We run travelling science workshops and build our own display pieces. We need an Arduino box robot for the table: a small figure with a box body, a head, two arms and an antenna, to greet visitors at our stand.

1. Build one a year, for dry indoor use.
2. It must notice a person 1.5 m in front of its face, and turn its head at least 60 degrees to each side to look for them.
3. Each arm must move by itself, from hanging to at least 100 degrees forward and up. Each hand needs a light.
4. With the arms moving and the body closed, it must stay within 160 mm wide, 150 mm deep and 350 mm high.
5. It may weigh at most 400 g with its cells.
6. It must stand on a 15 degree slope without tipping.
7. Visitors will hold the head or an arm. Each driven joint must take 0.18 N m.
8. It runs at 6 V nominal from household cells, which staff change without tools. The controller must not restart when a motion starts on tired cells.
9. It must carry our stock Arduino Uno R3: 68.6 x 53.4 mm, with four 3.2 mm holes. From the corner by the barrel jack, these lie at 13.97/2.54, 15.24/50.8, 66.04/7.62 and 66.04/35.56 mm.
10. The Uno's USB-B and 5.5 x 2.1 mm power sockets must be usable with the body closed. Plugging in USB pushes with 35 N.
11. One switch must stop all motion, and be within reach wherever the head points.
12. Staff must be able to hold the greeting from the back, without switching off.
13. Head and arms must come off with hand tools for repair.

The maker is a small craft and electronics shop with woodwork, sheet plastics, 3D printing, light metalwork and soldering, and the usual catalogue and circuit-board suppliers.

# The design

**What a greeting robot has to carry**

1. **Three independent axes.** The head turns about an upright axis and each arm about its own shoulder. One motor with a shaft across the body would save one drive, but it could not wave one arm alone. I set the travel at 75 degrees each way for the neck and 0 to 120 degrees for the arms.

2. **The loads come from hands, not from the robot's own weight.** An arm of about 5 g, even with all its mass at the board's end 64 mm out, needs 0.005 x 9.81 x 0.064 = 0.003 N m. The head, about 46 g at a radius of 33 mm, has an inertia of 5 x 10^-5 kg m². Reaching 90 degrees a second in 0.1 s takes 0.0008 N m. The sizing cases are therefore the 0.18 N m at a held joint and the 35 N on the USB socket.

**A shell light enough for 400 g**

3. **5 mm paper-faced foam board.** The shell, head and arms use about 0.121 m² of sheet. In 3 mm plywood at 0.6 g/cm³ that is 218 g. Cells, holder, Uno and servos add 161 g, and sensor and lead plugs 24 g, so plywood reaches 403 g before any mount is fitted. Foam board also cuts with a knife, which suits one robot a year.

4. **A tapered body on a 136 x 126 mm base.** The walls measure 134 x 124 mm at the foot and 102 x 99 mm at the top. The sides lean 5.9 degrees, and front and rear 4.6. Square-cut edges leave wedges of up to 0.5 mm, which glue fills, so no edge needs a bevel. A 1 mm ledge round the foot takes a bead of hot glue.

5. **ABS wherever a screw or a horn bears.** Foam board holds no thread. Each servo is screwed to a 5 mm ABS doubler glued behind its panel. Held at 0.18 N m, the two ear screws, 28 mm apart, each see 180/28 = 6.4 N.

**Turning a head that has wires in it**

6. **A 9 g servo under the top plate.** It gives 0.18 N m stalled, and I count on a third of that, 0.06 N m, for steady work. A servo inside the head would need its own lead across the joint, beside the sensor's. Its collar sits in the top plate, which locates it.

7. **The sensor's lead stands still and the head turns round it.** The four wires rise 17.5 mm ahead of the axis. The head floor has an 8 mm arc slot that runs 85 degrees each way, 10 beyond the travel. A slack loop below feeds the end that moves with the sensor.

8. **An ABS pad spreads the torque.** A pin 8 mm off the axis takes 180/8 = 22.5 N, which is 29 MPa in shear on its 1 mm section. The pad's face is glued to the head floor. An M2 x 10 screw holds the head on, and lifting off the push-fit roof gives a straight driver access to it.

9. **Eyes that see.** An ultrasonic range sensor has two round cans 26 mm apart, so the cans serve as the eyes behind 12 x 14 mm openings.

**Arms that lie 1 mm off a leaning wall**

10. **The horn is keyed into a 1.5 mm ABS plate under the arm's board.** A horn glued on foam would load only a small patch of paper. The plate takes the torque to nearly the whole inner face. Between the centres of the horn's ends, 22 mm apart, the force is 180/22 = 8 N.

11. **The hand's wires swing inside the shoulder opening.** They lie in a slit in the plate and enter the body 8 mm from the axis. Half of a 20 mm circle is open to them, 180 degrees for 120 of travel. A further way beside the servo passes their plug.

**Power that survives a servo start**

12. **Four AA cells on the inside of a rear hatch.** The holder would also fit on the floor, but the cells would then lie below a sill 42 mm up the wall. On the hatch they fold out facing up. The price is a centre of mass about 16 mm behind the middle. A tape hinge and a hook-and-loop strap need no tools.

13. **One servo starts at a time.** Half-used cells at 5 V and 1.2 ohm drop to 5 - 0.7 x 1.2 = 4.2 V. Feeding the Uno straight from that rail would risk a restart, so a step-up converter gives it 7.8 V. A stalled servo is about 8.6 ohm, so three make 2.9 ohm. Spent cells at 4.6 V and 1.4 ohm then leave 3.1 V, or about 2.8 V with the converter's own draw. The converter works down to 2 V.

14. **One plug-on board for all leads.** It carries a 2 A resettable fuse, protection against reversed cells, 470 µF, the converter and a connector for every lead. Only the board and its connectors are in the model yet; the rest is in the circuit notes, and its room on the board has to be shown before release.

15. **The switch sits behind the head and cuts all three drives.** Its off end lies outside the sweep of the head's corners, which reach 46 mm from the axis. With the switch 26 mm left of the axis, a corner would come within about 5 mm of the off end's middle, and half a fingertip takes up to 10. At 35 mm that point lies √(43.3² + 37²) = 57 mm out, which leaves 11 mm, and the housing still clears the left wall by 1 mm. To hold the greeting with the power on, staff part a run link, two bare wire ends twisted together behind the rear wall, which the program reads.

16. **The Uno stands on a glued ABS deck.** Shared over four 12 mm nylon standoffs, 35 N gives 35/4 x 12 = 105 N mm at each foot, about 8.5 MPa in the nylon. The socket lies 14 mm to one side of their middle, which brings the worst foot to about 12 MPa, against about 40 at yield in moist nylon. The deck's 2,200 mm² of glue sees 0.016 MPa in shear.

**Making**

- Foam board: knife-cut square, then painted, with the glue faces left bare. Three pieces of black board stay unpainted. Antenna holes are pierced and the arms drilled.
- ABS sheet: cut to outline. Doublers and neck pad are then drilled.
- Antenna: soft PVC tube, bent together with a steel wire core that holds its shape.
- Distribution board: two-layer FR4, soldered.
- Sticker, mouth and hinge: cut from adhesive film and cloth tape.
- Bought: servos, Uno, sensor, switch, cell holder, LEDs, connectors, screws, split pin and standoffs.

**Assembly and service**

1. Screw the standoffs to the deck, glue it to the base with its screw heads in their holes, then fit the Uno and the plug-on board.
2. Screw each servo to its doubler and glue these behind the side walls and top plate.
3. Glue up the shell on its left side. Lower it behind the Uno's sockets and slide it forward against the deck.
4. Build the head, centre the servo, press the head on and screw it from above. Pass the sensor's plug up through the neck.
5. Fit the antenna to the roof and push the roof on.
6. Pass each hand's plug in through the shoulder, press the arm on and screw it.
7. Plug in the leads, tie the rear link's wires, tape on the hatch, lay the glue beads, and stick on the chest sticker and mouth.

For service, the roof pulls off by hand, and one screw and one plug free the head or an arm.

**Check against the brief**

| Need | Verdict |
|---|---|
| One a year, dry indoors | Met: no piece needs its own tool, and paper-faced board suits dry rooms |
| Notice at 1.5 m | To be tested: the eye openings leave 0.5 mm of the gauze covered at each side |
| Head 60 degrees each way | Met: 75 |
| Arms separate, 100 degrees, lit hands | Met: 120, one 3 mm LED each |
| 160 x 150 x 350 mm | Met: 143 wide with arms hanging, 134 deep with arms level, 315 high |
| 400 g | Budget 305 g; the summed pieces come nearer 350 g; to be weighed |
| 15 degree slope | Estimated 27 degrees backward, atan((63 - 16)/93); to be tested |
| 0.18 N m at joints | Pin, screws and plate have margin: 29 MPa in the pin against about 140 for plain steel in shear, and at most 22.5/(1 x 1.5) = 15 MPa on plastic, in the neck horn's pin hole, against about 40; glue on paper and the servos' plastic gears to be tested |
| 6 V, cells without tools | Met: 4 x 1.5 V in series, behind a hatch that a strap holds shut |
| No restart on tired cells | 2.8 V against 2 V by calculation; to be tested |
| Uno, sockets, 35 N | Fit met: the brief's four holes, and a 15 x 15 mm window for each socket; the glued deck to be tested |
| Stop switch | Met by calculation: cuts all three drives, and a head corner stays 11 mm from the off end's middle, against 10 for half a fingertip; finger room to be tested with the head turning |
| Hold the greeting | Link drawn: at the back, parted by hand to hold, and twisted together to go on; the Uno's program, which must read it, time the starts and end the pulses, isn't in the model yet |
| Hand-tool repair | Met: one M2 screw and one plug each |

**Weak spots that stay open, and two that must go before release.** The head's only bearing is the servo's short plain bore, so the robot must be lifted by its body. Visitors will hold the head all the same, so the side load on that bore has to be worked out and tested; if it is too much, the neck needs a bearing of its own. The 2 A fuse does not trip for one held servo at 0.7 A, so the program ends a joint's pulses 2 s after its move starts. The neck's whole 150 degrees take 1.8 s at 90 degrees a second. Should the program hang, a held servo could still take 6 x 0.7 = 4.2 W and overheat inside the foam shell, so each servo also needs its own resettable fuse on the plug-on board; the rating has to be worked out and tested with the joint held, and the fuse's resistance will cost some torque. The model that follows doesn't have these fuses, and it can't be released until it has them. On half-used cells a starting servo gets 4.2 V less the drop in its own fuse, below its rated 4.8 V, and is weaker; whether it still starts must be tried with the fuse in place. The servos also need either a supply stepped up to at least 4.8 V or a type rated for less, and the model has neither yet.

design.py (build123d, millimetres) builds the pieces and their assembly, and ends with product, the parts list, where each made piece names the folder of its shop programs. Its other words: bodies: what moves as one, the first standing still; joins: how the copies of a body hold; joints: a tree, each at 0 in the pose drawn; holds_by: the pair that keeps a setting, or hand, or load; stops: copies that meet at the end of a range; cables: drawn only; order: each copy with the way it comes from, and how far; show: about six seconds of the product at work; comes_out: pulls right out; flexes: a piece that bends as the hinge; in_place: wound, tied or threaded where it sits; yearly: how many are made in a year; spec: the ratings, loads, sizes and flows of such a product; drives: what moves each axis; tools: tool points with their payload. Part 1 of 2:

FILE: design.py
"""Arduino box robot: a foam-board figure with range-finding eyes in a servo-turned head, and two servo-swung arms."""
import math

from build123d import *


# ---- Board stock
T = 5
MOUNT_T = 5  # ABS sheet, which takes the servos' screws
FILM_T = 0.2  # adhesive film
LEAD_IN = 0.4  # at pilot holes
GLUE_LINE = 0.1  # beside the front and rear walls
SEAT_PLAY = 0.2  # round what a cut opening locates
BEAD_W, BEAD_H = 1, 3  # hot-glue bead on the ledge of base and head floor

# ---- Body
BODY_H = 165  # with both plates
FOOT_W, FOOT_D = 134, 124  # outside the walls, on the base
CREST_W, CREST_D = 102, 99  # outside the walls, under the top plate
TOP_W, TOP_D = 103, 100
BASE_W, BASE_D = FOOT_W + 2 * BEAD_W, FOOT_D + 2 * BEAD_W
WALL_H = BODY_H - 2 * T
SIDE_LEAN = math.degrees(math.atan((FOOT_W - CREST_W) / 2 / WALL_H))
FRONT_LEAN = math.degrees(math.atan((FOOT_D - CREST_D) / 2 / WALL_H))
COLLAR_HOLE = 20  # room for a servo's collar with wires beside it
NECK_SLOT = 11.5  # the neck opening's round end is centred this far forward, for the sensor's lead
WIRE_SECTOR = 30  # a hand's wires swing in half of the shoulder opening, which starts this far above the rear
PLUG_WAY_W, PLUG_WAY_R = 10, 12  # through wall and doubler: an XH plug passes beside the fitted servo
STICKER_D, STICKER_UP = 25, 82  # on the front wall; heights on a wall count up its slope

# ---- Rear wall
HATCH_W, HATCH_H, HATCH_SILL, DOOR_GAP = 84, 80, 42, 0.6  # the opening; the hatch stands on its sill
HATCH_SWING = 115  # it folds down until its strap lies on the table, with the cells facing up
STOP_W, STOP_H, STOP_LAP = 60, 14, 5  # behind the lintel
TAPE_W, TAPE_H, TAPE_T = 70, 24, 0.3
STRAP_W, STRAP_T, STRAP_ROOT, STRAP_JOG = 20, 1.5, 20, 4  # loop tape, stuck on the hatch
HOOK_L, TAB_L, TAB_CURL = 12, 14, 30  # the hook pad holds about 10 N; the strap peels off it by its free end
HOOK_SINK = 0.3  # of the hooks into the strap's pile
PORT_W, PORT_H = 15, 15  # windows for a USB-B plug and a 5.5 x 2.1 barrel plug
LOOP_HOLE, LOOP_X, LOOP_UP = 4, 38, 143  # the loop's two bare ends are pushed out through it

# ---- Head
HEAD_W, HEAD_D, HEAD_H = 66, 59, 66
FACE_W, FACE_H = HEAD_W - 2 * T, HEAD_H - 2 * T
EYE_W, EYE_H, EYE_PITCH, EYE_UP = 12, 14, 26, 12  # above the middle of the face
MOUTH, MOUTH_DOWN = 7, 9
EYE_FRAME_H = 22  # black frame behind the face, which holds the sensor by its cans
WIRE_ARC_R, WIRE_ARC_W, WIRE_ARC_SPARE = 17.5, 8, 10  # the head floor turns round the sensor's lead; degrees beyond the neck's travel
DRIVER_HOLE = 4.5  # for the neck screw's head; with the roof off, a straight driver reaches it
PAD_R, PAD_W, PAD_FROM, PAD_TO = WIRE_ARC_R - WIRE_ARC_W / 2, 38, 5, 18  # neck pad: a nose flush with the arc, and a wing behind it
ROOF_SQUEEZE, ROOF_CORNER = 0.1, 3  # the roof is a lid, whose plug is a push fit between the walls

# ---- HC-SR04 ultrasonic range sensor, whose two cans are the eyes
CAN_D, CAN_H, MESH_D, MESH_T, MESH_SUNK = 16, 12, 13, 0.3, 0.4
SENSOR_L, SENSOR_W, SENSOR_PIN_BACK = 45, 20, 5.4  # its board, and its pins behind the board's front

# ---- Antenna
ANTENNA_D, ANTENNA_LIFT = 8, 1.5
ANTENNA_BORE = 2
ANTENNA_R, ANTENNA_SPREAD, ANTENNA_LOWER = 11.5, 14, 22  # bottom bend; lean and length of the lower leg
ANTENNA_EASE_R, ANTENNA_EASE, ANTENNA_UPPER = 60, 7, 33  # the leg straightens toward its tip
ANTENNA_HOLE, ANTENNA_HOLE_DEPTH = 3.6, 5.2  # under the bend, for the split pin's eye
CORE_D, CORE_SHORT = 1.5, 3  # soft steel wire, pushed through the straight tube and the pin's eye, and bent with the tube
SPLIT_D, SPLIT_L, SPLIT_LONGER, SPLIT_EYE_W, SPLIT_EYE_H = 1.75, 25, 2.5, 3.5, 4  # split pin ISO 1234, 2 x 25
ROOF_HOLE = 2  # for the split pin

# ---- Arms
ARM_L, ARM_W = 75, 22
ARM_TIP = ARM_L - ARM_W / 2  # from the shoulder axis
ARM_PLATE_T = 1.5  # ABS under the board, which the horn is keyed into
WASHER_D = 12  # of the same ABS; it laps over horn and plate
SHOULDER_UP = 94  # midway between front and rear
SLIT_W, SLIT_R = 2.5, 8  # wire slit, ending at SLIT_R under the axis
LED_D, LED_H, LED_LEG = 3, 5.16, 4  # T-1 lamp
SLEEVE_D, SLEEVE_BORE, SLEEVE_L, SLEEVE_OUT = 4, 3.1, 7, 2
HAND_HOLE_DEPTH = SLEEVE_L - SLEEVE_OUT
WRIST_X = ARM_TIP - HAND_HOLE_DEPTH - 1.5  # where the wires turn into the slit
HAND_BEAD_L, HAND_BEAD_H = 9, 1.2  # hot glue round each sleeve
DOUBLER_L, DOUBLER_W = 38, 30
WINDOW_PLAY = 0.5  # round a servo's case
EAR_SCREW_L, EAR_PILOT = 7, 1.6  # 2 mm tapping screws

# ---- Pose and travel
HEAD_YAW, LEFT_RAISE, RIGHT_RAISE = -5, 76, 81  # arms: degrees from hanging
NECK_TRAVEL, ARM_TRAVEL = 75, 120

# ---- SG90 micro servo: the underside of its ears on z = 0, its output on the z axis
SERVO_L, SERVO_W, SERVO_UP, SERVO_DOWN, SERVO_END = 22.2, 11.8, 7, 17, 6
SERVO_MID = SERVO_END - SERVO_L / 2
EAR_SPAN, EAR_T, EAR_PITCH, EAR_HOLE = 32, 2.5, 28, 2
COLLAR_D, COLLAR_H, GEAR_CAP_D, GEAR_CAP_X = 11.6, 4, 5.6, -6.6
COLLAR_TOP = SERVO_UP + COLLAR_H
SPLINE_D, SPLINE_ROOT, SPLINE_TEETH, SPLINE_H, JOURNAL_L = 4.8, 4.3, 21, 3, 3
SPLINE_TOP = COLLAR_TOP + SPLINE_H
LEAD_Z = 4 - SERVO_DOWN
HORN_HUB, HORN_ROOT, HORN_TIP, HORN_REACH, HORN_T, HORN_WEB = 7.2, 5.4, 3.6, 16, 1.5, 1
HORN_TAIL = 6  # the double horn's second arm is clipped, to lie inside the shoulder
HORN_TOP = SPLINE_TOP + HORN_WEB
ROUND_HORN_D, HORN_HOLE, HORN_HOLE_R, HORN_PIN_L = 20, 1, 8, 4  # the neck's horn, and the pin in one of its holes
HORN_SCREW_HOLE, HORN_SCREW_L, NECK_SCREW_L = 2.2, 6, 10  # ISO 7045 M2
GRIP = 0.04  # by which a horn grips its spline, and a contact its pin
SERVO_STALL, SERVO_SPEED = 0.18, 500  # N m, degrees a second

# ---- Arduino Uno R3: origin at the corner by the barrel jack
UNO_L, UNO_W, PCB_T, UNO_HOLE = 68.6, 53.4, 1.6, 3.2
UNO_X, UNO_Y = 4, 54  # that corner on the base
UNO_HOLES = [(13.97, 2.54), (15.24, 50.8), (66.04, 7.62), (66.04, 35.56)]
UNO_ROWS = [(27.94, 2.54, 8), (50.8, 2.54, 6), (18.8, 50.8, 10), (45.72, 50.8, 8)]  # first pin and pins
USB_Y, JACK_Y, PORT_TALL = 38.1, 7.6, 11
PITCH, PIN, PIN_HOLE, SOCKET_H, PIN_OUT, PIN_TAIL = 2.54, 0.64, 1, 8.5, 6, 3  # 0.1 inch headers
SCREW_D, SCREW_L, SCREW_HEAD, SCREW_HOLE = 2.5, 8, 4.5, 3  # ISO 4762 M2.5
HEAD_SEAT = 5  # the deck's screw heads stand in these holes of the base, and locate it
STANDOFF_L, STANDOFF_AF = 12, 5
DECK_T, DECK_EDGE, DECK_RAIL = 3, 6, 10  # ABS frame under the standoffs
UNO_UP = DECK_T + STANDOFF_L + PCB_T  # from the base to the top of the board

# ---- Distribution board, in the Uno's coordinates
SHIELD_FROM, SHIELD_TO, SHIELD_R = 17, 73, 2
RAIL_Y, LAMP_Y = 19, 30
SERVO_PORTS = {"right": (22, RAIL_Y), "left": (28, RAIL_Y), "neck": (48.26, RAIL_Y)}
XH_PORTS = {"right hand": (52.5, LAMP_Y), "left hand": (60, LAMP_Y), "loop": (67.5, LAMP_Y), "switch": (67.5, RAIL_Y), "battery": (67.5, 9.5)}
SENSOR_PORT, SENSOR_POLES = (24, 39), 4  # ground, echo, trigger, 5 V
XH_PITCH, XH_ENDS, XH_W, XH_H, XH_OFF, XH_WALL, XH_FLOOR, XH_MATED = 2.5, 4.9, 5.75, 7, -0.5, 0.8, 2.2, 9.8  # JST XH
XH_KEY, XH_PIN = 2, 6.5
SERVO_PLUG_H, CRIMP = 14, 1.8  # CRIMP: the room of one wire in a plug

# ---- Supply
HOLDER_L, HOLDER_W, HOLDER_H, HOLDER_FLOOR, HOLDER_END = 58, 62, 16, 1.5, 1.5  # for four AA cells
HOLDER_UP = 35  # on the inside of the hatch, from the sill to its middle
CELL_D, CELL_L, CRADLE_D, CELL_PITCH = 14.3, 50.3, 14.6, 15.1  # IEC LR6, 14.5 at most
STUD_H, SPRING_PRESS, CRADLE_LIP = 0.7, 0.3, 3  # the cradles reach past the cells' middle
SWITCH_X, SWITCH_Y = 35, 37  # in the top plate, behind the head; its off end lies outside the head's sweep
SWITCH_L, SWITCH_W, SWITCH_RIM, SWITCH_CUT_L, SWITCH_CUT_W = 21, 15, 2, 19.2, 13
SWITCH_DEPTH, SWITCH_TILT, SWITCH_TAB_W, SWITCH_TAB_L, SWITCH_TABS = 12.5, 10, 4.8, 7.5, (0, 7)
TIE_BUNDLE, TIE_W, TIE_T, TIE_HEAD_L, TIE_HEAD_W, TIE_HEAD_H = 2.8, 2.5, 1, 5, 4.7, 3.6  # cable tie 2.5 x 100

ON_FLOOR = (Align.CENTER, Align.CENTER, Align.MIN)
HANGING = (Align.CENTER, Align.CENTER, Align.MAX)


def sin(degrees):
    return math.sin(math.radians(degrees))


def cos(degrees):
    return math.cos(math.radians(degrees))


def drilled(d, depth, lead_in=0):
    """A blind hole from z = 0 down, ending in the 118 degree point of the drill."""
    with BuildPart() as hole:
        with BuildSketch(Plane.XZ):
            Polygon((0, 0), (0, -depth - d / 2 * cos(59) / sin(59)), (d / 2, -depth), (d / 2, 0), align=None)
        revolve(axis=Axis.Z)
        if lead_in:
            Cone(d / 2, d / 2 + lead_in, lead_in, align=HANGING)
    return hole.part


# ---- Body: each wall lies flat, its inner face on z = 0 and its foot on the x axis

def wall_blank(foot, crest, lean):
    """A square-cut trapezoid. Where it leans, the glue fills a wedge of half a millimetre at foot and crest."""
    slope = (WALL_H - T * sin(lean)) / cos(lean)
    with BuildPart() as wall:
        with BuildSketch():
            Polygon((-foot / 2, 0), (foot / 2, 0), (crest / 2, slope), (-crest / 2, slope), align=None)
        extrude(amount=T)
    return wall.part


def make_front_wall():
    sides = 2 * (T / cos(SIDE_LEAN) + GLUE_LINE)
    return wall_blank(FOOT_W - sides, CREST_W - sides, FRONT_LEAN)


def collar_seat():
    """It locates a servo, with its doubler screwed on, by collar and gear cap."""
    with BuildSketch() as seat:
        Circle(COLLAR_D / 2 + SEAT_PLAY)
        with Locations((GEAR_CAP_X, 0)):
            Circle(GEAR_CAP_D / 2 + SEAT_PLAY)
    return seat.sketch


def make_side_wall():
    """The left one, its rear edge toward +x; turned over, it is the right one."""
    with BuildPart() as wall:
        add(wall_blank(FOOT_D, CREST_D, SIDE_LEAN))
        with BuildSketch(), Locations((0, SHOULDER_UP)):
            Circle(COLLAR_HOLE / 2)
            Rectangle(COLLAR_HOLE, COLLAR_HOLE, rotation=WIRE_SECTOR, align=(Align.CENTER, Align.MIN), mode=Mode.SUBTRACT)
            Rectangle(PLUG_WAY_R, PLUG_WAY_W, align=(Align.MIN, Align.CENTER))
            add(collar_seat(), rotation=-90)
        extrude(amount=T, mode=Mode.SUBTRACT)
    return wall.part


def make_rear_wall():
    with BuildPart() as wall:
        add(make_front_wall())
        with BuildSketch():
            with Locations((0, HATCH_SILL + HATCH_H / 2)):
                Rectangle(HATCH_W, HATCH_H)
            with Locations(*[(-UNO_X - y, UNO_UP + PORT_TALL / 2) for y in (USB_Y, JACK_Y)]):
                Rectangle(PORT_W, PORT_H)
            with Locations((LOOP_X, LOOP_UP)):
                Circle(LOOP_HOLE / 2)
        extrude(amount=T, mode=Mode.SUBTRACT)
    return wall.part


def panel(width, height, thickness=T):
    with BuildPart() as plain:
        with BuildSketch():
            Rectangle(width, height)
        extrude(amount=thickness)
    return plain.part


def make_hatch():
    return panel(HATCH_W - 2 * DOOR_GAP, HATCH_H - DOOR_GAP)


def make_door_stop():
    return panel(STOP_W, STOP_H)


def make_tape_hinge():
    return panel(TAPE_W, TAPE_H, TAPE_T)


def make_hook_pad():
    return panel(STRAP_W, HOOK_L, STRAP_T + HOOK_SINK)


def make_loop_pad():
    """The hatch's strap. From the lintel's edge, at the origin, it steps up over the hook pad and ends in a pull tab."""
    end = STRAP_JOG + HOOK_L
    under = [(-STRAP_ROOT, 0), (0, 0), (STRAP_JOG, STRAP_T), (end, STRAP_T), (end + TAB_L * cos(TAB_CURL), STRAP_T + TAB_L * sin(TAB_CURL))]
    with BuildPart() as strap:
        with BuildSketch(Plane.YZ):
            Polygon(*under, *[(y, z + STRAP_T) for y, z in under[::-1]], align=None)
        extrude(amount=STRAP_W / 2, both=True)
    return strap.part


STANDOFFS = [(UNO_X + y, UNO_Y - x) for x, y in UNO_HOLES]


def make_base_plate():
    with BuildPart() as base:
        with BuildSketch():
            Rectangle(BASE_W, BASE_D)
            with Locations(*STANDOFFS):
                Circle(HEAD_SEAT / 2, mode=Mode.SUBTRACT)
        extrude(amount=T)
    return base.part


def make_controller_deck():
    """It spreads the push of a USB plug over the base, and the left and rear walls are set against two of its edges."""
    x0, y0 = (round(min(v) - DECK_EDGE, 1) for v in zip(*STANDOFFS))
    x1, y1 = (round(foot / 2 - (T + DECK_T * sin(lean)) / cos(lean) - GLUE_LINE, 1) for foot, lean in ((FOOT_W, SIDE_LEAN), (FOOT_D, FRONT_LEAN)))
    with BuildPart() as deck:
        with BuildSketch():
            with Locations(((x0 + x1) / 2, (y0 + y1) / 2)):
                RectangleRounded(x1 - x0, y1 - y0, 3)
                RectangleRounded(x1 - x0 - 2 * DECK_RAIL, y1 - y0 - 2 * DECK_RAIL, 3, mode=Mode.SUBTRACT)
            with Locations(*STANDOFFS):
                Circle(SCREW_HOLE / 2, mode=Mode.SUBTRACT)
        extrude(amount=DECK_T)
    return deck.part


def make_top_plate():
    with BuildPart() as top:
        with BuildSketch():
            Rectangle(TOP_W, TOP_D)
            add(collar_seat(), mode=Mode.SUBTRACT)
            Rectangle(COLLAR_HOLE, NECK_SLOT, align=(Align.CENTER, Align.MAX), mode=Mode.SUBTRACT)
            with Locations((0, -NECK_SLOT)):
                Circle(COLLAR_HOLE / 2, mode=Mode.SUBTRACT)
            with Locations((SWITCH_X, SWITCH_Y)):
                Rectangle(SWITCH_CUT_L, SWITCH_CUT_W, mode=Mode.SUBTRACT)
        extrude(amount=T)
    return top.part


EARS = [(SERVO_MID + side * EAR_PITCH / 2, 0) for side in (1, -1)]


def make_shoulder_doubler():
    """A third one is the neck block."""
    with BuildPart() as doubler:
        with BuildSketch():
            with Locations((SERVO_MID, 0)):
                RectangleRounded(DOUBLER_L, DOUBLER_W, 3)
                Rectangle(SERVO_L + WINDOW_PLAY, SERVO_W + WINDOW_PLAY, mode=Mode.SUBTRACT)
            Rectangle(PLUG_WAY_W, 2 * PLUG_WAY_R, mode=Mode.SUBTRACT)  # on either side of the servo
        extrude(amount=MOUNT_T)
        with Locations(*[Location(at, (180, 0, 0)) for at in EARS]):
            CounterSinkHole(EAR_PILOT / 2, EAR_PILOT / 2 + LEAD_IN, counter_sink_angle=90)
    return doubler.part


def make_chest_sticker():
    with BuildPart() as sticker:
        with BuildSketch():
            Circle(STICKER_D / 2)
        extrude(amount=FILM_T)
    return sticker.part


def glue_bead(width, depth, width_lean=0, depth_lean=0):
    """A fillet of hot glue round the foot of four walls."""
    top_w = width - 2 * BEAD_H * math.tan(math.radians(width_lean))
    top_d = depth - 2 * BEAD_H * math.tan(math.radians(depth_lean))
    with BuildPart() as bead:
        for ledge, mode in ((BEAD_W, Mode.ADD), (0, Mode.SUBTRACT)):
            with BuildSketch():
                Rectangle(width + 2 * ledge, depth + 2 * ledge)
            with BuildSketch(Plane.XY.offset(BEAD_H)):
                Rectangle(top_w + ledge, top_d + ledge)
            loft(mode=mode)
    return bead.part


def make_base_glue_bead():
    return glue_bead(FOOT_W, FOOT_D, SIDE_LEAN, FRONT_LEAN)


# ---- Head

def make_neck_pad():
    """ABS, pinned to the horn and clamped on it by the neck screw; the head floor is glued over its whole face."""
    with BuildPart() as pad:
        with BuildSketch():
            Circle(PAD_R)
            with Locations((0, (PAD_FROM + PAD_TO) / 2)):
                RectangleRounded(PAD_W, PAD_TO - PAD_FROM, 3)
        extrude(amount=MOUNT_T)
        Hole(HORN_SCREW_HOLE / 2)
        with Locations(Location((0, HORN_HOLE_R), (180, 0, 0))):
            add(drilled(HORN_HOLE, HORN_PIN_L - HORN_T), mode=Mode.SUBTRACT)
    return pad.part


def make_head_floor():
    reach = NECK_TRAVEL + WIRE_ARC_SPARE
    with BuildLine() as arc:
        CenterArc((0, 0), WIRE_ARC_R, -90 - reach, 2 * reach)
    with BuildPart() as floor:
        with BuildSketch():
            Rectangle(HEAD_W + 2 * BEAD_W, HEAD_D + 2 * BEAD_W)
            Circle(DRIVER_HOLE / 2, mode=Mode.SUBTRACT)
            SlotArc(arc.edge(), WIRE_ARC_W, mode=Mode.SUBTRACT)
        extrude(amount=T)
    return floor.part


def make_face():
    with BuildPart() as face:
        with BuildSketch():
            Rectangle(FACE_W, FACE_H)
            with Locations((0, EYE_UP)), GridLocations(EYE_PITCH, 0, 2, 1):
                RectangleRounded(EYE_W, EYE_H, 1.5, mode=Mode.SUBTRACT)
        extrude(amount=T)
    return face.part


def make_head_side():
    return panel(HEAD_D, FACE_H)


def make_head_back():
    return panel(FACE_W, FACE_H)


def make_head_roof():
    with BuildPart() as roof:
        with BuildSketch():
            Rectangle(HEAD_W, HEAD_D)
            Circle(ROOF_HOLE / 2, mode=Mode.SUBTRACT)
        extrude(amount=T)
    return roof.part


def make_roof_plug():
    with BuildPart() as plug:
        with BuildSketch() as outline:
            Rectangle(FACE_W + 2 * ROOF_SQUEEZE, HEAD_D - 2 * T + 2 * ROOF_SQUEEZE)
            chamfer(outline.vertices(), ROOF_CORNER)  # clear of the glue in the corners
            Circle(ROOF_HOLE / 2, mode=Mode.SUBTRACT)
        extrude(amount=T)
    return plug.part


def make_mouth():
    return panel(MOUTH, MOUTH, FILM_T)


def make_eye_frame():
    with BuildPart() as frame:
        with BuildSketch():
            Rectangle(FACE_W, EYE_FRAME_H)
            with GridLocations(EYE_PITCH, 0, 2, 1):
                Circle(CAN_D / 2 + SEAT_PLAY, mode=Mode.SUBTRACT)
        extrude(amount=T)
    return frame.part


def make_range_sensor():
    """The board, its front on z = 0; an angled header on its back points down."""
    row = PITCH / 2 - SENSOR_W / 2
    with BuildPart() as sensor:
        with BuildSketch():
            Rectangle(SENSOR_L, SENSOR_W)
            with GridLocations(SENSOR_L - 4, SENSOR_W - 3.5, 2, 2):
                Circle(0.9, mode=Mode.SUBTRACT)
        extrude(amount=-PCB_T)
        with BuildSketch(), Locations((0, SENSOR_W / 2 - 3)):
            SlotOverall(10, 4)  # crystal
        extrude(amount=3.5)
        with Locations((0, 2, -PCB_T)), GridLocations(14, 0, 3, 1):
            Box(4, 9, 1.5, align=HANGING)  # chips
        with Locations((0, row, -PCB_T)):
            Box(SENSOR_POLES * PITCH, PITCH, SENSOR_PIN_BACK + PITCH / 2 - PCB_T, align=HANGING)
        with Locations((0, -SENSOR_W / 2 - PIN_OUT / 2, -SENSOR_PIN_BACK)), GridLocations(PITCH, 0, SENSOR_POLES, 1):
            Box(PIN, PIN_OUT, PIN)
    return sensor.part


def make_transducer():
    with BuildPart() as can:
        Cylinder(CAN_D / 2, CAN_H, align=ON_FLOOR)
        fillet(can.edges().sort_by(Axis.Z)[-1], 0.6)
        with Locations((0, 0, CAN_H)):
            Hole(MESH_D / 2, MESH_SUNK + MESH_T)
    return can.part


def make_transducer_mesh():
    with BuildPart() as mesh:
        Cylinder(MESH_D / 2, MESH_T, align=HANGING)
    return mesh.part


def make_head_glue_bead():
    return glue_bead(HEAD_W, HEAD_D)


# ---- Antenna: it lies in the XY plane, the middle of its bend at the origin, its legs toward +y

def bent_line(start, heading, toward, moves):
    """A centre line as the bender makes it: (FEED, length) and (BEND, angle, radius)."""
    at, heading, toward = Vector(start), Vector(heading), Vector(toward)
    with BuildLine() as line:
        for word, amount, *radius in moves:
            if word == "FEED":
                at = Line(at, at + heading * amount) @ 1
            else:
                at = TangentArc(at, at + (heading * sin(amount) + toward * (1 - cos(amount))) * radius[0], tangent=heading) @ 1
                heading, toward = heading * cos(amount) + toward * sin(amount), toward * cos(amount) - heading * sin(amount)
    return line.wire()


def vee(upper):
    """Start, heading, side and moves of the V whose legs end in straights of that length."""
    leg = [("FEED", ANTENNA_LOWER), ("BEND", ANTENNA_EASE, ANTENNA_EASE_R), ("FEED", upper)]
    half_bend, tip_lean = 90 - ANTENNA_SPREAD, ANTENNA_SPREAD - ANTENNA_EASE
    tip = bent_line((0, 0, 0), (1, 0, 0), (0, 1, 0), [("BEND", half_bend, ANTENNA_R), *leg]) @ 1
    return (-tip.X, tip.Y, 0), (sin(tip_lean), -cos(tip_lean), 0), (cos(tip_lean), sin(tip_lean), 0), [*leg[::-1], ("BEND", 2 * half_bend, ANTENNA_R), *leg]


ANTENNA_PATH, CORE_PATH = vee(ANTENNA_UPPER), vee(ANTENNA_UPPER - CORE_SHORT)
ROOF_BELOW = ANTENNA_D / 2 + ANTENNA_LIFT  # from the middle of the bend to the roof


def make_antenna():
    path = bent_line(*ANTENNA_PATH)
    with BuildPart() as antenna:
        with BuildSketch(Plane(path @ 0, z_dir=path % 0)):
            Circle(ANTENNA_D / 2)
            Circle(ANTENNA_BORE / 2, mode=Mode.SUBTRACT)
        sweep(path=path)
        with Locations(Plane.XZ.offset(ANTENNA_D / 2)):
            add(drilled(ANTENNA_HOLE, ANTENNA_HOLE_DEPTH), mode=Mode.SUBTRACT)
    return antenna.part


def make_antenna_core():
    path = bent_line(*CORE_PATH)
    with BuildPart() as core:
        with BuildSketch(Plane(path @ 0, z_dir=path % 0)):
            Circle(CORE_D / 2)
        sweep(path=path)
    return core.part


def make_antenna_pin():
    """The split pin, its eye round the y axis, its legs opened flat under the roof's plug."""
    gap = SPLIT_D / 100  # half the play between the legs
    r, foot = (SPLIT_EYE_W - SPLIT_D) / 2 + gap, SPLIT_EYE_H - SPLIT_EYE_W / 2
    r_foot = (foot ** 2 + gap ** 2 - r ** 2) / (2 * (r - gap))
    x, z = (r_foot + gap) * r / (r_foot + r), -r * foot / (r_foot + r)
    knee = ROOF_BELOW + 2 * T - SPLIT_D / 2
    with BuildPart() as pin:
        for side, length in ((1, SPLIT_L + SPLIT_LONGER), (-1, SPLIT_L)):
            with BuildSketch(Plane.XY.offset(-foot)) as section:  # half-round wire
                Circle(SPLIT_D / 2)
                with Locations((side * (gap - SPLIT_D), 0)):
                    Rectangle(2 * SPLIT_D, 2 * SPLIT_D, mode=Mode.SUBTRACT)
            with BuildLine(Plane.XZ) as leg:
                Line((side * gap, -foot), (side * gap, -knee))
                TangentArc((side * gap, -knee), (side * (gap + SPLIT_D), -knee - SPLIT_D), tangent=(0, -1))
                PolarLine((side * (gap + SPLIT_D), -knee - SPLIT_D), length - (knee - foot) - SPLIT_D * math.pi / 2, 90 - 90 * side)
            sweep(section.sketch, path=leg.line)
        with BuildLine(Plane.XZ) as eye:
            rise = TangentArc((-gap, -foot), (-x, z), tangent=(0, 1))
            ring = TangentArc((-x, z), (x, z), tangent=rise % 1)
            TangentArc((x, z), (gap, -foot), tangent=ring % 1)
        sweep(section.sketch, path=eye.line)
    return pin.part


def make_antenna_glue_bead():
    """It fills the tube's hole up to the bore, and stands on the roof as the antenna's stem."""
    with BuildPart() as bead:
        with Locations((0, 0, -ROOF_BELOW)):
            Cylinder(ANTENNA_HOLE / 2, ROOF_BELOW - ANTENNA_BORE / 2, align=ON_FLOOR)
        with BuildSketch(Plane.XZ):  # the pin's legs, which widen toward its eye
            Polygon((0, 0), (SPLIT_EYE_W / 2, 0), (SPLIT_EYE_W / 2 - 0.2, -ANTENNA_BORE / 2), (ROOF_HOLE / 2, SPLIT_EYE_W / 2 - SPLIT_EYE_H),
                    (SPLIT_D / 2, -ROOF_BELOW), (0, -ROOF_BELOW), align=None)
        revolve(axis=Axis.Z, mode=Mode.SUBTRACT)
    return bead.part


# ---- Arms: the inner face on z = 0, the shoulder axis at the origin, the hand toward +x

def horn_outline(play=0):
    with BuildSketch() as outline:
        Circle(HORN_HUB / 2 + play)
        root, tip = HORN_ROOT / 2 + play, HORN_TIP / 2 + play
        Polygon((-HORN_TAIL, -tip), (0, -root), (HORN_REACH, -tip), (HORN_REACH, tip), (0, root), (-HORN_TAIL, tip), align=None)
        with Locations((HORN_REACH, 0), (-HORN_TAIL, 0)):
            Circle(tip)
    return outline.sketch


SLIT_ENDS = ((0, SLIT_R), (WRIST_X, 0))


def make_arm():
    """Left and right are alike."""
    with BuildPart() as arm:
        with BuildSketch():
            with Locations((ARM_TIP - ARM_L / 2, 0)):
                Rectangle(ARM_L, ARM_W)
            Circle(WASHER_D / 2 + SEAT_PLAY, mode=Mode.SUBTRACT)
        extrude(amount=T)
        with Locations(Plane.YZ.offset(ARM_TIP).location * Pos(0, T / 2)):
            add(drilled(SLEEVE_D, HAND_HOLE_DEPTH), mode=Mode.SUBTRACT)
        with Locations(Location((WRIST_X, 0), (180, 0, 0))):
            add(drilled(SLEEVE_BORE, T / 2), mode=Mode.SUBTRACT)
    return arm.part


def make_arm_plate():
    """The left one; turned over, it is the right one. It takes the horn's torque to the whole of the arm's paper face."""
    with BuildPart() as plate:
        with BuildSketch():
            with Locations((ARM_TIP - ARM_L / 2, 0)):
                Rectangle(ARM_L, ARM_W)
            add(horn_outline(GLUE_LINE), mode=Mode.SUBTRACT)
            SlotCenterPoint((Vector(SLIT_ENDS[0]) + Vector(SLIT_ENDS[1])) / 2, SLIT_ENDS[1], SLIT_W, mode=Mode.SUBTRACT)
        extrude(amount=ARM_PLATE_T)
    return plate.part


def make_arm_washer():
    with BuildPart() as washer:
        with BuildSketch():
            Circle(WASHER_D / 2)
            Circle(HORN_SCREW_HOLE / 2, mode=Mode.SUBTRACT)
        extrude(amount=ARM_PLATE_T)
    return washer.part


def make_hand_glue_bead():
    with BuildPart() as bead:
        with BuildSketch():
            Ellipse(HAND_BEAD_L / 2, T / 2)
        with BuildSketch(Plane.XY.offset(HAND_BEAD_H)):
            Circle(SLEEVE_D / 2 + SEAT_PLAY)
        loft()
        Hole(SLEEVE_D / 2)
    return bead.part


def make_led_sleeve():
    with BuildPart() as sleeve:
        Cylinder(SLEEVE_D / 2, SLEEVE_L, align=HANGING)
        Hole(SLEEVE_BORE / 2)
    return sleeve.part


def make_hand_led():
    with BuildPart() as lamp:
        Cylinder(LED_D / 2 + 0.4, 1, align=ON_FLOOR)
        Cylinder(LED_D / 2, LED_H - LED_D / 2, align=ON_FLOOR)
        with Locations((0, 0, LED_H - LED_D / 2)):
            Sphere(LED_D / 2)
        Box(LED_D, 0.5, LED_LEG, align=HANGING)  # both legs, clipped
    return lamp.part


# ---- Servo

def spline_outline(tight=0):
    with BuildSketch() as outline:
        corners = [(((SPLINE_ROOT if k % 2 else SPLINE_D) - tight) / 2, 180 * k / SPLINE_TEETH) for k in range(2 * SPLINE_TEETH)]
        Polygon(*[(r * cos(a), r * sin(a)) for r, a in corners], align=None)
    return outline.sketch


def make_servo_case():
    with BuildPart() as case:
        with BuildSketch(Plane.XY.offset(-SERVO_DOWN)), Locations((SERVO_MID, 0)):
            RectangleRounded(SERVO_L, SERVO_W, 0.6)
        extrude(amount=SERVO_DOWN + SERVO_UP)
        for z in (LEAD_Z + 1, -1.5):  # seams between bottom cover, middle and gear cap
            with BuildSketch(Plane.XY.offset(z)), Locations((SERVO_MID, 0)):
                Rectangle(SERVO_L + 1, SERVO_W + 1)
                Rectangle(SERVO_L - 0.5, SERVO_W - 0.5, mode=Mode.SUBTRACT)
            extrude(amount=0.25, mode=Mode.SUBTRACT)
        with BuildSketch(), Locations((SERVO_MID, 0)):
            RectangleRounded(EAR_SPAN, SERVO_W, 1)
            with GridLocations(EAR_PITCH, 0, 2, 1):
                Circle(EAR_HOLE / 2, mode=Mode.SUBTRACT)
        extrude(amount=EAR_T)
        with BuildSketch(Plane.XY.offset(SERVO_UP)):
            Circle(COLLAR_D / 2)
            with Locations((GEAR_CAP_X, 0)):
                Circle(GEAR_CAP_D / 2)
        extrude(amount=COLLAR_H)
        with Locations((0, 0, COLLAR_TOP)):
            Hole(SPLINE_D / 2 + 0.05, JOURNAL_L)  # the output's plain bearing
        with Locations((SERVO_END, 0, LEAD_Z)):
            Box(2, 4, 1.5, mode=Mode.SUBTRACT)  # where the lead comes out
    return case.part


def make_servo_output():
    with BuildPart() as output:
        with Locations((0, 0, COLLAR_TOP)):
            Cylinder(SPLINE_D / 2, JOURNAL_L, align=HANGING)
        extrude(Pos(Z=COLLAR_TOP) * spline_outline(), amount=SPLINE_H)
        with Locations((0, 0, SPLINE_TOP)):
            Hole(1, 5)  # M2
    return output.part


def servo_horn(outline, holes):
    """A horn with its outer face on z = 0."""
    with BuildPart() as horn:
        extrude(outline, amount=-HORN_T)
        Cylinder(HORN_HUB / 2, HORN_WEB + SPLINE_H - 0.5, align=HANGING)
        extrude(Pos(Z=-HORN_WEB) * spline_outline(GRIP), amount=-SPLINE_H, mode=Mode.SUBTRACT)
        Hole(HORN_SCREW_HOLE / 2)
        with Locations(*holes):
            Hole(HORN_HOLE / 2)
    return horn.part


def make_arm_horn():
    return servo_horn(horn_outline(), [(-HORN_TAIL, 0), *[(HORN_REACH - 2 * k, 0) for k in range(6)]])


def make_neck_horn():
    return servo_horn(Circle(ROUND_HORN_D / 2), PolarLocations(HORN_HOLE_R, 8).locations)


def make_horn_pin():
    with BuildPart() as pin:
        Cylinder(HORN_HOLE / 2, HORN_PIN_L, align=ON_FLOOR)
        chamfer(pin.edges().filter_by(GeomType.CIRCLE), 0.1)
    return pin.part


def pan_screw(length):
    with BuildPart() as screw:
        Cylinder(2, 1.6, align=ON_FLOOR)
        fillet(screw.edges().sort_by(Axis.Z)[-1], 0.85)
        Cylinder(1, length, align=HANGING)
        with Locations((0, 0, 1.6)), PolarLocations(0, 2, angular_range=180):
            Box(2.2, 0.5, 1, align=HANGING, mode=Mode.SUBTRACT)
    return screw.part


def make_horn_screw():
    return pan_screw(HORN_SCREW_L)


def make_neck_screw():
    return pan_screw(NECK_SCREW_L)


def make_ear_screw():
    with BuildPart() as screw:
        Cylinder(1.9, 1.66, align=ON_FLOOR)
        fillet(screw.edges().sort_by(Axis.Z)[-1], 0.8)
        Cylinder(1, EAR_SCREW_L - 1.6, align=HANGING)
        with Locations((0, 0, -EAR_SCREW_L)):
            Cone(0.2, 1, 1.6, align=ON_FLOOR)
        with Locations((0, 0, 1.66)), PolarLocations(0, 2, angular_range=180):
            Box(2.2, 0.5, 1, align=HANGING, mode=Mode.SUBTRACT)
    return screw.part


# ---- Controller and distribution board

def row_pins(x, y, count):
    return [(x + k * PITCH, y) for k in range(count)]


def port_pins(at, count, pitch):
    """Pins of a connector that stands across the board, pin 1 at +y."""
    return [(at[0], at[1] + ((count - 1) / 2 - k) * pitch) for k in range(count)]


def make_controller():
    with BuildPart() as uno:
        with BuildSketch(Plane.XY.offset(-PCB_T)):
            Polygon((0, 0), (66, 0), (66, 2.5), (UNO_L, 5.1), (UNO_L, 37.8), (66, 40.4), (66, 51.8), (64.5, UNO_W), (0, UNO_W), align=None)
            with Locations(*UNO_HOLES):
                Circle(UNO_HOLE / 2, mode=Mode.SUBTRACT)
        extrude(amount=PCB_T)
        for x, y, count in UNO_ROWS:
            with Locations((x + (count - 1) * PITCH / 2, y)):
                Box(count * PITCH, PITCH, SOCKET_H, align=ON_FLOOR)
            with Locations(*[(*at, SOCKET_H) for at in row_pins(x, y, count)]):
                Box(PIN - GRIP, PIN - GRIP, PIN_OUT + 0.5, align=HANGING, mode=Mode.SUBTRACT)
        with Locations((1.7, USB_Y)):
            Box(16, 12, PORT_TALL, align=ON_FLOOR)
        with Locations((-2.3, USB_Y, PORT_TALL / 2)):
            Box(8, 8.5, 7.8, mode=Mode.SUBTRACT)  # USB-B
        with Locations((5, JACK_Y)):
            Box(13.6, 9, PORT_TALL, align=ON_FLOOR)
        with Locations(Location((2.7, JACK_Y, 6.5), (0, 90, 0))):
            Cylinder(3.15, 9, mode=Mode.SUBTRACT)  # 5.5 x 2.1 barrel jack
            Cylinder(1, 9)
        # processor, USB bridge, crystal, regulator, reset button, programming header
        for x, y, length, width, height in ((46.5, 16.5, 35.5, 10, 7), (20, 35, 5, 5, 1), (19, 26, 11, 4.5, 3.5), (7, 17.5, 6.5, 6.5, 1.8), (6, 49.5, 6, 6, 3.5), (65, 28, 5, 7.6, 8.5)):
            with Locations((x, y)):
                Box(length, width, height, align=ON_FLOOR)
        with Locations((18, 9), (25, 9)):
            Cylinder(3.15, 5.5, align=ON_FLOOR)  # supply capacitors
    return uno.part


def make_distribution_board():
    pins = [at for row in UNO_ROWS for at in row_pins(*row)]
    pins += [at for port in SERVO_PORTS.values() for at in port_pins(port, 3, PITCH)]
    pins += [at for port in XH_PORTS.values() for at in port_pins(port, 2, XH_PITCH)] + port_pins(SENSOR_PORT, SENSOR_POLES, XH_PITCH)
    with BuildPart() as board:
        with BuildSketch():
            with Locations(((SHIELD_FROM + SHIELD_TO) / 2, UNO_W / 2)):
                RectangleRounded(SHIELD_TO - SHIELD_FROM, UNO_W, SHIELD_R)
            with Locations(*pins):
                Circle(PIN_HOLE / 2, mode=Mode.SUBTRACT)
        extrude(amount=PCB_T)
    return board.part


def pin_header(count):
    """The bar stands on z = 0, the pins in a row along x."""
    with BuildPart() as header:
        Box(count * PITCH, PITCH, PITCH, align=ON_FLOOR)
        with Locations((0, 0, -PIN_TAIL)), GridLocations(PITCH, 0, count, 1):
            Box(PIN, PIN, PIN_TAIL + PITCH + PIN_OUT, align=ON_FLOOR)
    return header.part


def make_power_header():
    return pin_header(8)


def make_analog_header():
    return pin_header(6)


def make_digital_header():
    return pin_header(10)


def make_servo_header():
    with BuildPart() as bar:
        Box(3 * PITCH, PITCH, PITCH, align=ON_FLOOR)
        with GridLocations(PITCH, 0, 3, 1):
            Box(PIN, PIN, PITCH, align=ON_FLOOR, mode=Mode.SUBTRACT)
    return bar.part


def make_servo_pin():
    with BuildPart() as pin:
        with Locations((0, 0, -PIN_TAIL)):
            Box(PIN, PIN, PIN_TAIL + PITCH + PIN_OUT, align=ON_FLOOR)
    return pin.part


def crimp_housing(poles):
    """For 0.1 inch pins; two chamfers show which way round it goes."""
    with BuildPart() as plug:
        Box(poles * PITCH, PITCH, SERVO_PLUG_H, align=ON_FLOOR)
        chamfer(plug.edges().filter_by(Axis.Z).group_by(Axis.Y)[0], 0.6)
        with GridLocations(PITCH, 0, poles, 1):
            Box(PIN - GRIP, PIN - GRIP, PIN_OUT, align=ON_FLOOR, mode=Mode.SUBTRACT)
        with Locations((0, 0, PIN_OUT)), GridLocations(PITCH, 0, poles, 1):
            Box(CRIMP, CRIMP, SERVO_PLUG_H, align=ON_FLOOR, mode=Mode.SUBTRACT)
    return plug.part


def make_servo_plug():
    return crimp_housing(3)  # plus is the middle pin, so a slip does no harm


def make_sensor_plug():
    return crimp_housing(SENSOR_POLES)


def xh_plug_outline(poles):
    with BuildSketch() as outline:
        with Locations((0, XH_OFF)):
            Rectangle((poles - 1) * XH_PITCH + XH_ENDS - 2 * XH_WALL, XH_W - 2 * XH_WALL)
        with Locations((0, XH_OFF + XH_W / 2 - XH_WALL / 2)):
            Rectangle(XH_KEY, XH_WALL)
    return outline.sketch


def make_lead_socket(poles=2):
    with BuildPart() as socket:
        with Locations((0, XH_OFF)):
            Box((poles - 1) * XH_PITCH + XH_ENDS, XH_W, XH_H, align=ON_FLOOR)
        extrude(Pos(Z=XH_FLOOR) * xh_plug_outline(poles), amount=XH_H, mode=Mode.SUBTRACT)
        with Locations((0, 0, -PIN_TAIL)), GridLocations(XH_PITCH, 0, poles, 1):
            Box(PIN, PIN, PIN_TAIL + XH_PIN, align=ON_FLOOR)
    return socket.part


def make_lead_plug(poles=2):
    with BuildPart() as plug:
        extrude(xh_plug_outline(poles), amount=XH_MATED - XH_FLOOR)
        with GridLocations(XH_PITCH, 0, poles, 1):
            Box(PIN - GRIP, PIN - GRIP, XH_PIN - XH_FLOOR, align=ON_FLOOR, mode=Mode.SUBTRACT)
        with Locations((0, 0, XH_PIN - XH_FLOOR)), GridLocations(XH_PITCH, 0, poles, 1):
            Box(CRIMP, CRIMP, XH_MATED, align=ON_FLOOR, mode=Mode.SUBTRACT)
    return plug.part


def make_standoff():
    with BuildPart() as standoff:
        with BuildSketch():
            RegularPolygon(STANDOFF_AF / 2, 6, major_radius=False)
            Circle(SCREW_D / 2, mode=Mode.SUBTRACT)
        extrude(amount=STANDOFF_L)
    return standoff.part


def make_board_screw():
    with BuildPart() as screw:
        Cylinder(SCREW_HEAD / 2, SCREW_D, align=ON_FLOOR)
        Cylinder(SCREW_D / 2, SCREW_L, align=HANGING)
        with BuildSketch(Plane.XY.offset(SCREW_D)):
            RegularPolygon(1, 6, major_radius=False)
        extrude(amount=-1.3, mode=Mode.SUBTRACT)
    return screw.part


# ---- Supply: the cells lie along the holder's x, every other one turned round

CELL_Z = HOLDER_FLOOR + CELL_D / 2
CELL_PLACES = [Location((0, (k - 1.5) * CELL_PITCH, CELL_Z), (0, 90 if k % 2 else -90, 0)) * Pos(Z=HOLDER_L / 2 - HOLDER_END - STUD_H - CELL_L) for k in range(4)]
HOLDER_TAG_Y = 1.5 * CELL_PITCH


def make_battery_holder():
    with BuildPart() as holder:
        with BuildSketch():
            RectangleRounded(HOLDER_L, HOLDER_W, 1)
        extrude(amount=HOLDER_H)
        with Locations((0, 0, CELL_Z + CRADLE_LIP)):
            Box(HOLDER_L - 2 * HOLDER_END, 3 * CELL_PITCH + CRADLE_D, HOLDER_H, align=ON_FLOOR, mode=Mode.SUBTRACT)
        with Locations(Location((0, 0, HOLDER_FLOOR + CRADLE_D / 2), (0, 90, 0))), GridLocations(0, CELL_PITCH, 1, 4):
            Cylinder(CRADLE_D / 2, HOLDER_L - 2 * HOLDER_END, mode=Mode.SUBTRACT)  # cradles
        with Locations((0, 0, CELL_Z)):
            Box(HOLDER_L / 2, HOLDER_W, HOLDER_H, align=ON_FLOOR, mode=Mode.SUBTRACT)  # room for fingers
        with Locations(*[(HOLDER_L / 2, side * HOLDER_TAG_Y, CELL_Z) for side in (1, -1)]):
            Box(3, 2.5, 2.5)  # tags of the two leads
    return holder.part


def make_cell_contact():
    """The conical spring at a cell's minus end and the stud at its plus end, along the cell's z."""
    room = HOLDER_L - 2 * HOLDER_END - STUD_H - CELL_L
    rise = room - 0.7 + SPRING_PRESS
    coil = Helix(pitch=rise / 3, height=rise, radius=4.2, cone_angle=-math.degrees(math.atan(2 / rise)), center=(0, 0, 0.35 - room))
    with BuildPart() as contact:
        with BuildSketch(Plane(coil @ 0, z_dir=coil % 0)):
            Circle(0.35)
        sweep(path=coil, is_frenet=True)
        with Locations((0, 0, -room)):
            Cylinder(5, 0.4, align=ON_FLOOR)
        with Locations((0, 0, CELL_L)):
            Cylinder(2.5, STUD_H, align=ON_FLOOR)
    return contact.part


def make_cell():
    with BuildPart() as cell:
        Cylinder(CELL_D / 2, CELL_L - 1.2, align=ON_FLOOR)
        chamfer(cell.edges().filter_by(GeomType.CIRCLE), 0.4)
        Cylinder(2.55, CELL_L, align=ON_FLOOR)
    return cell.part


def make_switch_housing():
    with BuildPart() as housing:
        Box(SWITCH_L, SWITCH_W, SWITCH_RIM, align=ON_FLOOR)
        fillet(housing.edges().filter_by(Axis.Z), 1)
        chamfer(housing.faces().sort_by(Axis.Z)[-1].edges(), 0.5)
        Box(SWITCH_CUT_L - 0.3, SWITCH_CUT_W - 0.3, SWITCH_DEPTH, align=HANGING)
        with BuildSketch(Plane.XZ):  # its wedges are for thin panels: they bite into the board, and glue does the rest
            end = SWITCH_CUT_L / 2 - 0.2
            Polygon((end, -0.8), (end + 0.75, -2.9), (end, -0.65 * SWITCH_DEPTH), align=None)
            mirror(about=Plane.YZ)
        extrude(amount=0.22 * SWITCH_CUT_W, both=True)
        with Locations((0, 0, -4.6)):
            Box(SWITCH_CUT_L - 2.3, SWITCH_CUT_W - 1.7, SWITCH_L, align=ON_FLOOR, mode=Mode.SUBTRACT)
        with Locations(Location((0, 0, SWITCH_RIM / 2), (90, 0, 0))):
            Cylinder(0.65, SWITCH_CUT_W - 0.8, mode=Mode.SUBTRACT)
        with Locations(*[(x, 0, -SWITCH_DEPTH) for x in SWITCH_TABS]):
            Box(0.8, SWITCH_TAB_W, SWITCH_TAB_L, align=HANGING)
    return housing.part


def make_switch_rocker():
    r = SWITCH_CUT_L / 2 - 1.3
    hollow = SWITCH_RIM / 2 + 0.3
    end = hollow + r * math.tan(math.radians(SWITCH_TILT))
    with BuildPart() as rocker:
        with BuildSketch(Plane.XZ):
            Circle(r)
            Polygon((0, hollow), (r, end), (r, -2), (-r, -2), (-r, end), align=None, mode=Mode.INTERSECT)
        extrude(amount=SWITCH_CUT_W / 2 - 1, both=True)
        Cylinder(0.6, SWITCH_CUT_W - 0.9, rotation=(90, 0, 0))
    return rocker.part


def make_cable_tie():
    """Closed round a bundle that runs along y."""
    r = TIE_BUNDLE / 2
    with BuildPart() as tie:
        with Locations((-r - TIE_T / 2, 0, -r - TIE_HEAD_H / 2)):
            Box(TIE_HEAD_L, TIE_HEAD_W, TIE_HEAD_H)
        fillet(tie.edges().filter_by(Axis.Z), 1)
        with BuildSketch(Plane.XZ):
            Circle(r + TIE_T)
            Rectangle(r + TIE_T, r + TIE_T, align=Align.MAX)
            Circle(r, mode=Mode.SUBTRACT)
        extrude(amount=TIE_W / 2, both=True)
    return tie.part


# ---- Places. The robot faces -y; its left is +x.

def wall_place(foot, lean, turn):
    return Rot(Z=turn) * Location((0, T / cos(lean) - foot / 2, T), (90 - lean, 0, 0))


FRONT, REAR = wall_place(FOOT_D, FRONT_LEAN, 0), wall_place(FOOT_D, FRONT_LEAN, 180)
LEFT, RIGHT = wall_place(FOOT_W, SIDE_LEAN, 90), wall_place(FOOT_W, SIDE_LEAN, -90)
SHOULDER = Location((0, SHOULDER_UP, -MOUNT_T - EAR_T), (0, 0, -90))  # the servo's lead end points down
NECK_SERVO, LEFT_SERVO, RIGHT_SERVO = Pos(Z=BODY_H - T - MOUNT_T - EAR_T), LEFT * SHOULDER, RIGHT * SHOULDER
SERVOS = [NECK_SERVO, LEFT_SERVO, RIGHT_SERVO]
OUTPUTS = [NECK_SERVO * Rot(Z=HEAD_YAW), LEFT_SERVO * Rot(Z=-LEFT_RAISE), RIGHT_SERVO * Rot(Z=RIGHT_RAISE)]
HORNS = [output * Pos(Z=HORN_TOP) for output in OUTPUTS]
ARMS = HORNS[1:]  # a horn's outer face lies against its arm's inner one
ARM_PLATES = [ARMS[0] * Pos(Z=-ARM_PLATE_T), ARMS[1] * Rot(X=180)]
HANDS = [arm * Location((ARM_TIP + SLEEVE_OUT, 0, T / 2), (0, 90, 90)) for arm in ARMS]
HEAD = HORNS[0] * Pos(Z=MOUNT_T)  # under the head floor
FACE = HEAD * Location((0, T - HEAD_D / 2, HEAD_H / 2), (90, 0, 0))
BACK = HEAD * Location((0, HEAD_D / 2 - T, HEAD_H / 2), (-90, 0, 0))
SENSOR = FACE * Pos(0, EYE_UP, -CAN_H)
SENSOR_PLUG = SENSOR * Location((0, -SENSOR_W / 2, -SENSOR_PIN_BACK), (90, 0, 0))
EYES = [SENSOR * Pos(side * EYE_PITCH / 2) for side in (1, -1)]
STEM = HEAD * Pos(Z=HEAD_H + ROOF_BELOW)  # the middle of the antenna's bend
ANTENNA = STEM * Rot(X=90)
UNO = Location((UNO_X, UNO_Y, T + UNO_UP), (0, 0, -90))
SHIELD = UNO * Pos(Z=SOCKET_H + PITCH)
ROWS = [SHIELD * Location((x + (count - 1) * PITCH / 2, y, 0), (180, 0, 0)) for x, y, count in UNO_ROWS]
PORTS = {name: SHIELD * Location((*at, PCB_T), (0, 0, -90)) for name, at in (SERVO_PORTS | XH_PORTS | {"sensor": SENSOR_PORT}).items()}
SWITCH = Location((SWITCH_X, SWITCH_Y, BODY_H), (0, 0, 180))
SILL = REAR * Pos(0, HATCH_SILL)
HATCH_HINGE, LINTEL = SILL * Pos(Z=T), SILL * Pos(0, HATCH_H)

HOLDER = SILL * Location((0, HOLDER_UP), (180, 0, 0))

if __name__ == "__main__":
    side_wall, head_side, doubler, arm, arm_plate = make_side_wall(), make_head_side(), make_shoulder_doubler(), make_arm(), make_arm_plate()
    case, output, horn, horn_screw, ear_screw = make_servo_case(), make_servo_output(), make_arm_horn(), make_horn_screw(), make_ear_screw()
    standoff, board_screw, cell, contact = make_standoff(), make_board_screw(), make_cell(), make_cell_contact()
    lead_socket, lead_plug, servo_header, servo_plug = make_lead_socket(), make_lead_plug(), make_servo_header(), make_servo_plug()
    hand_led, sleeve, hand_bead, washer, power_header = make_hand_led(), make_led_sleeve(), make_hand_glue_bead(), make_arm_washer(), make_power_header()
    transducer, mesh = make_transducer(), make_transducer_mesh()
    assembly = Compound(children=[
        make_base_plate(),  # Base plate-1
        FRONT * make_front_wall(),  # Front wall-1
        *[wall * side_wall for wall in (LEFT, RIGHT * Location((0, 0, T), (0, 180, 0)))],  # Side wall
        REAR * make_rear_wall(),  # Rear wall-1
        Pos(Z=BODY_H - T) * make_top_plate(),  # Top plate-1
        Pos(Z=T) * make_base_glue_bead(),  # Base glue bead-1
        FRONT * Pos(0, STICKER_UP, T) * make_chest_sticker(),  # Chest sticker-1
        SILL * Pos(0, (HATCH_H - DOOR_GAP) / 2) * make_hatch(),  # Hatch-1
        LINTEL * Pos(0, STOP_H / 2 - STOP_LAP, -T) * make_door_stop(),  # Door stop-1
        HATCH_HINGE * make_tape_hinge(),  # Tape hinge-1
        LINTEL * Pos(0, STRAP_JOG + HOOK_L / 2, T) * make_hook_pad(),  # Hook pad-1
        LINTEL * Pos(Z=T) * make_loop_pad(),  # Loop pad-1
        SWITCH * make_switch_housing(),  # Switch housing-1
        SWITCH * Location((0, 0, SWITCH_RIM / 2), (0, -SWITCH_TILT, 0)) * make_switch_rocker(),  # Switch rocker-1
        NECK_SERVO * Pos(Z=EAR_T) * doubler,  # Neck block-1
        *[servo * Pos(Z=EAR_T) * doubler for servo in SERVOS[1:]],  # Shoulder doubler
        *[place * case for place in SERVOS],  # Servo case
        *[place * output for place in OUTPUTS],  # Servo output
        *[place * Location(at, (180, 0, 0)) * ear_screw for place in SERVOS for at in EARS],  # Ear screw
        HORNS[0] * make_neck_horn(),  # Neck horn-1
        HORNS[0] * Pos(0, HORN_HOLE_R, -HORN_T) * make_horn_pin(),  # Horn pin-1
        HORNS[0] * make_neck_pad(),  # Neck pad-1
        HEAD * make_neck_screw(),  # Neck screw-1
        HEAD * make_head_floor(),  # Head floor-1
        FACE * make_face(),  # Face-1
        *[HEAD * Rot(Z=turn) * Location((0, T - HEAD_W / 2, HEAD_H / 2), (90, 0, 0)) * head_side for turn in (90, -90)],  # Head side
        BACK * make_head_back(),  # Head back-1
        HEAD * Pos(Z=HEAD_H - T) * make_head_roof(),  # Head roof-1
        HEAD * Pos(Z=HEAD_H - 2 * T) * make_roof_plug(),  # Roof plug-1
        HEAD * Pos(Z=T) * make_head_glue_bead(),  # Head glue bead-1
        FACE * Pos(0, -MOUTH_DOWN, T) * make_mouth(),  # Mouth-1
        FACE * Pos(0, EYE_UP, -T) * make_eye_frame(),  # Eye frame-1
        SENSOR * make_range_sensor(),  # Range sensor-1
        *[place * transducer for place in EYES],  # Transducer
        *[place * Pos(Z=CAN_H - MESH_SUNK) * mesh for place in EYES],  # Transducer mesh
        SENSOR_PLUG * make_sensor_plug(),  # Sensor plug-1
        ANTENNA * make_antenna(),  # Antenna-1
        ANTENNA * make_antenna_core(),  # Antenna core-1
        STEM * Rot(Z=90) * make_antenna_pin(),  # Antenna pin-1
        STEM * make_antenna_glue_bead(),  # Antenna glue bead-1
        ARMS[0] * arm,  # Left arm-1
        ARMS[1] * arm,  # Right arm-1
        *[place * arm_plate for place in ARM_PLATES],  # Arm plate
        *[place * horn for place in ARMS],  # Arm horn
        *[place * washer for place in ARMS],  # Arm washer
        *[place * Pos(Z=ARM_PLATE_T) * horn_screw for place in ARMS],  # Horn screw
        *[place * sleeve for place in HANDS],  # LED sleeve
        *[place * hand_led for place in HANDS],  # Hand LED
        *[place * Pos(Z=-SLEEVE_OUT) * hand_bead for place in HANDS],  # Hand glue bead
        Pos(Z=T) * make_controller_deck(),  # Controller deck-1
        *[Pos(x, y, T + DECK_T) * standoff for x, y in STANDOFFS],  # Standoff
        *[Location((x, y, T), (180, 0, 0)) * board_screw for x, y in STANDOFFS],  # Deck screw
        UNO * make_controller(),  # Controller-1
        *[UNO * Pos(*at) * board_screw for at in UNO_HOLES],  # Board screw
        SHIELD * make_distribution_board(),  # Distribution board-1
        *[place * power_header for place in (ROWS[0], ROWS[3])],  # Eight-pin header
        ROWS[1] * make_analog_header(),  # Six-pin header-1
        ROWS[2] * make_digital_header(),  # Ten-pin header-1
        *[PORTS[name] * servo_header for name in SERVO_PORTS],  # Servo header
        *[PORTS[name] * Pos(k * PITCH) * make_servo_pin() for name in SERVO_PORTS for k in (-1, 0, 1)],  # Servo pin
        *[PORTS[name] * Pos(Z=PITCH) * servo_plug for name in SERVO_PORTS],  # Servo plug
        *[PORTS[name] * lead_socket for name in XH_PORTS],  # Lead socket
        *[PORTS[name] * Pos(Z=XH_FLOOR) * lead_plug for name in XH_PORTS],  # Lead plug
        PORTS["sensor"] * make_lead_socket(SENSOR_POLES),  # Sensor lead socket-1
        PORTS["sensor"] * Pos(Z=XH_FLOOR) * make_lead_plug(SENSOR_POLES),  # Sensor lead plug-1
        HOLDER * make_battery_holder(),  # Battery holder-1
        *[HOLDER * place * contact for place in CELL_PLACES],  # Cell contact
        *[HOLDER * place * cell for place in CELL_PLACES],  # Cell
        REAR * Location((LOOP_X, LOOP_UP, -TIE_HEAD_W / 2), (90, 180, 0)) * make_cable_tie(),  # Cable tie-1
    ])


def point(place, x=0, y=0, z=0):
    return [round(v, 3) for v in (place * Pos(x, y, z)).position]


def way(place, x=0, y=0, z=1):
    return [round(v, 6) for v in ((place * Pos(x, y, z)).position - place.position).normalized()]



def stop(body, place, at, toward):
    return [body, point(place, *at), way(place, *toward)]


def free(at, toward):
    return stop("body", Location(), at, toward)


def plug_end(name, pin, count=2):
    """The last two stops of a wire: into the top of its plug, and onto its pin, which counts from 0."""
    pitch, heights = (PITCH, (PITCH + SERVO_PLUG_H + 1, PITCH + PIN_OUT)) if name in SERVO_PORTS else (XH_PITCH, (XH_MATED + 1, XH_PIN))
    return [stop("body", PORTS[name], ((pin - (count - 1) / 2) * pitch, 0, z), (0, 0, -1)) for z in heights]


def wire(d, colour, *stops):
    return {"d": d, "finish": f"{colour} plastic", "through": list(stops)}


def servo_lead(name, place, over):
    """Signal, supply and ground, side by side. over: the stops on the way, for the middle wire."""
    colours, side = ("orange", "red", "brown"), 1 if way(place, 0, 1, 0)[1] > 0 else -1
    return [wire(1.1, colour, stop("body", place, (SERVO_END - 1, side * (pin - 1) * 1.15, LEAD_Z), (1, 0, 0)),
                 *[free((x, y + (pin - 1) * 1.15, z), toward) for (x, y, z), toward in over], *plug_end(name, pin, 3))
            for pin, colour in enumerate(colours)]


def hand_lead(name, arm, servo, side, over):
    """30 AWG, soldered to the LED and glued into the slit on the bench; then loose round the servo's collar and in through the plug's way. side: 1 left, -1 right."""
    body, (slit_x, slit_y), (wrist_x, _) = name.replace("hand", "arm"), *SLIT_ENDS
    along, leads = (slit_x - wrist_x, side * slit_y, 0), []
    for pin, colour in enumerate(("red", "black")):
        off = 0.9 * (pin - 0.5)
        leads.append(wire(0.8, colour,
                          stop(body, arm, (ARM_TIP + SLEEVE_OUT - LED_LEG, side * off, T / 2), (-1, 0, 0)),
                          stop(body, arm, (wrist_x + 0.5, side * off, 1), (-1, 0, -1)),
                          stop(body, arm, (0.93 * wrist_x, side * (off + 0.07 * slit_y), -ARM_PLATE_T / 2), along),
                          stop(body, arm, (0.08 * wrist_x, side * (off + 0.92 * slit_y), -ARM_PLATE_T / 2), along),
                          stop(body, arm, (0, side * (off + slit_y), -ARM_PLATE_T - 0.5), (-0.8, 0, -1)),
                          stop("body", servo, (3, side * (slit_y + off), 4), (0, 0, -1)),
                          stop("body", servo, (0, side * (slit_y + 1 + off), -6), (0, 0.1 * side, -1)),
                          *[free((x, y + off, z), toward) for (x, y, z), toward in over], *plug_end(name, pin)))
    return leads
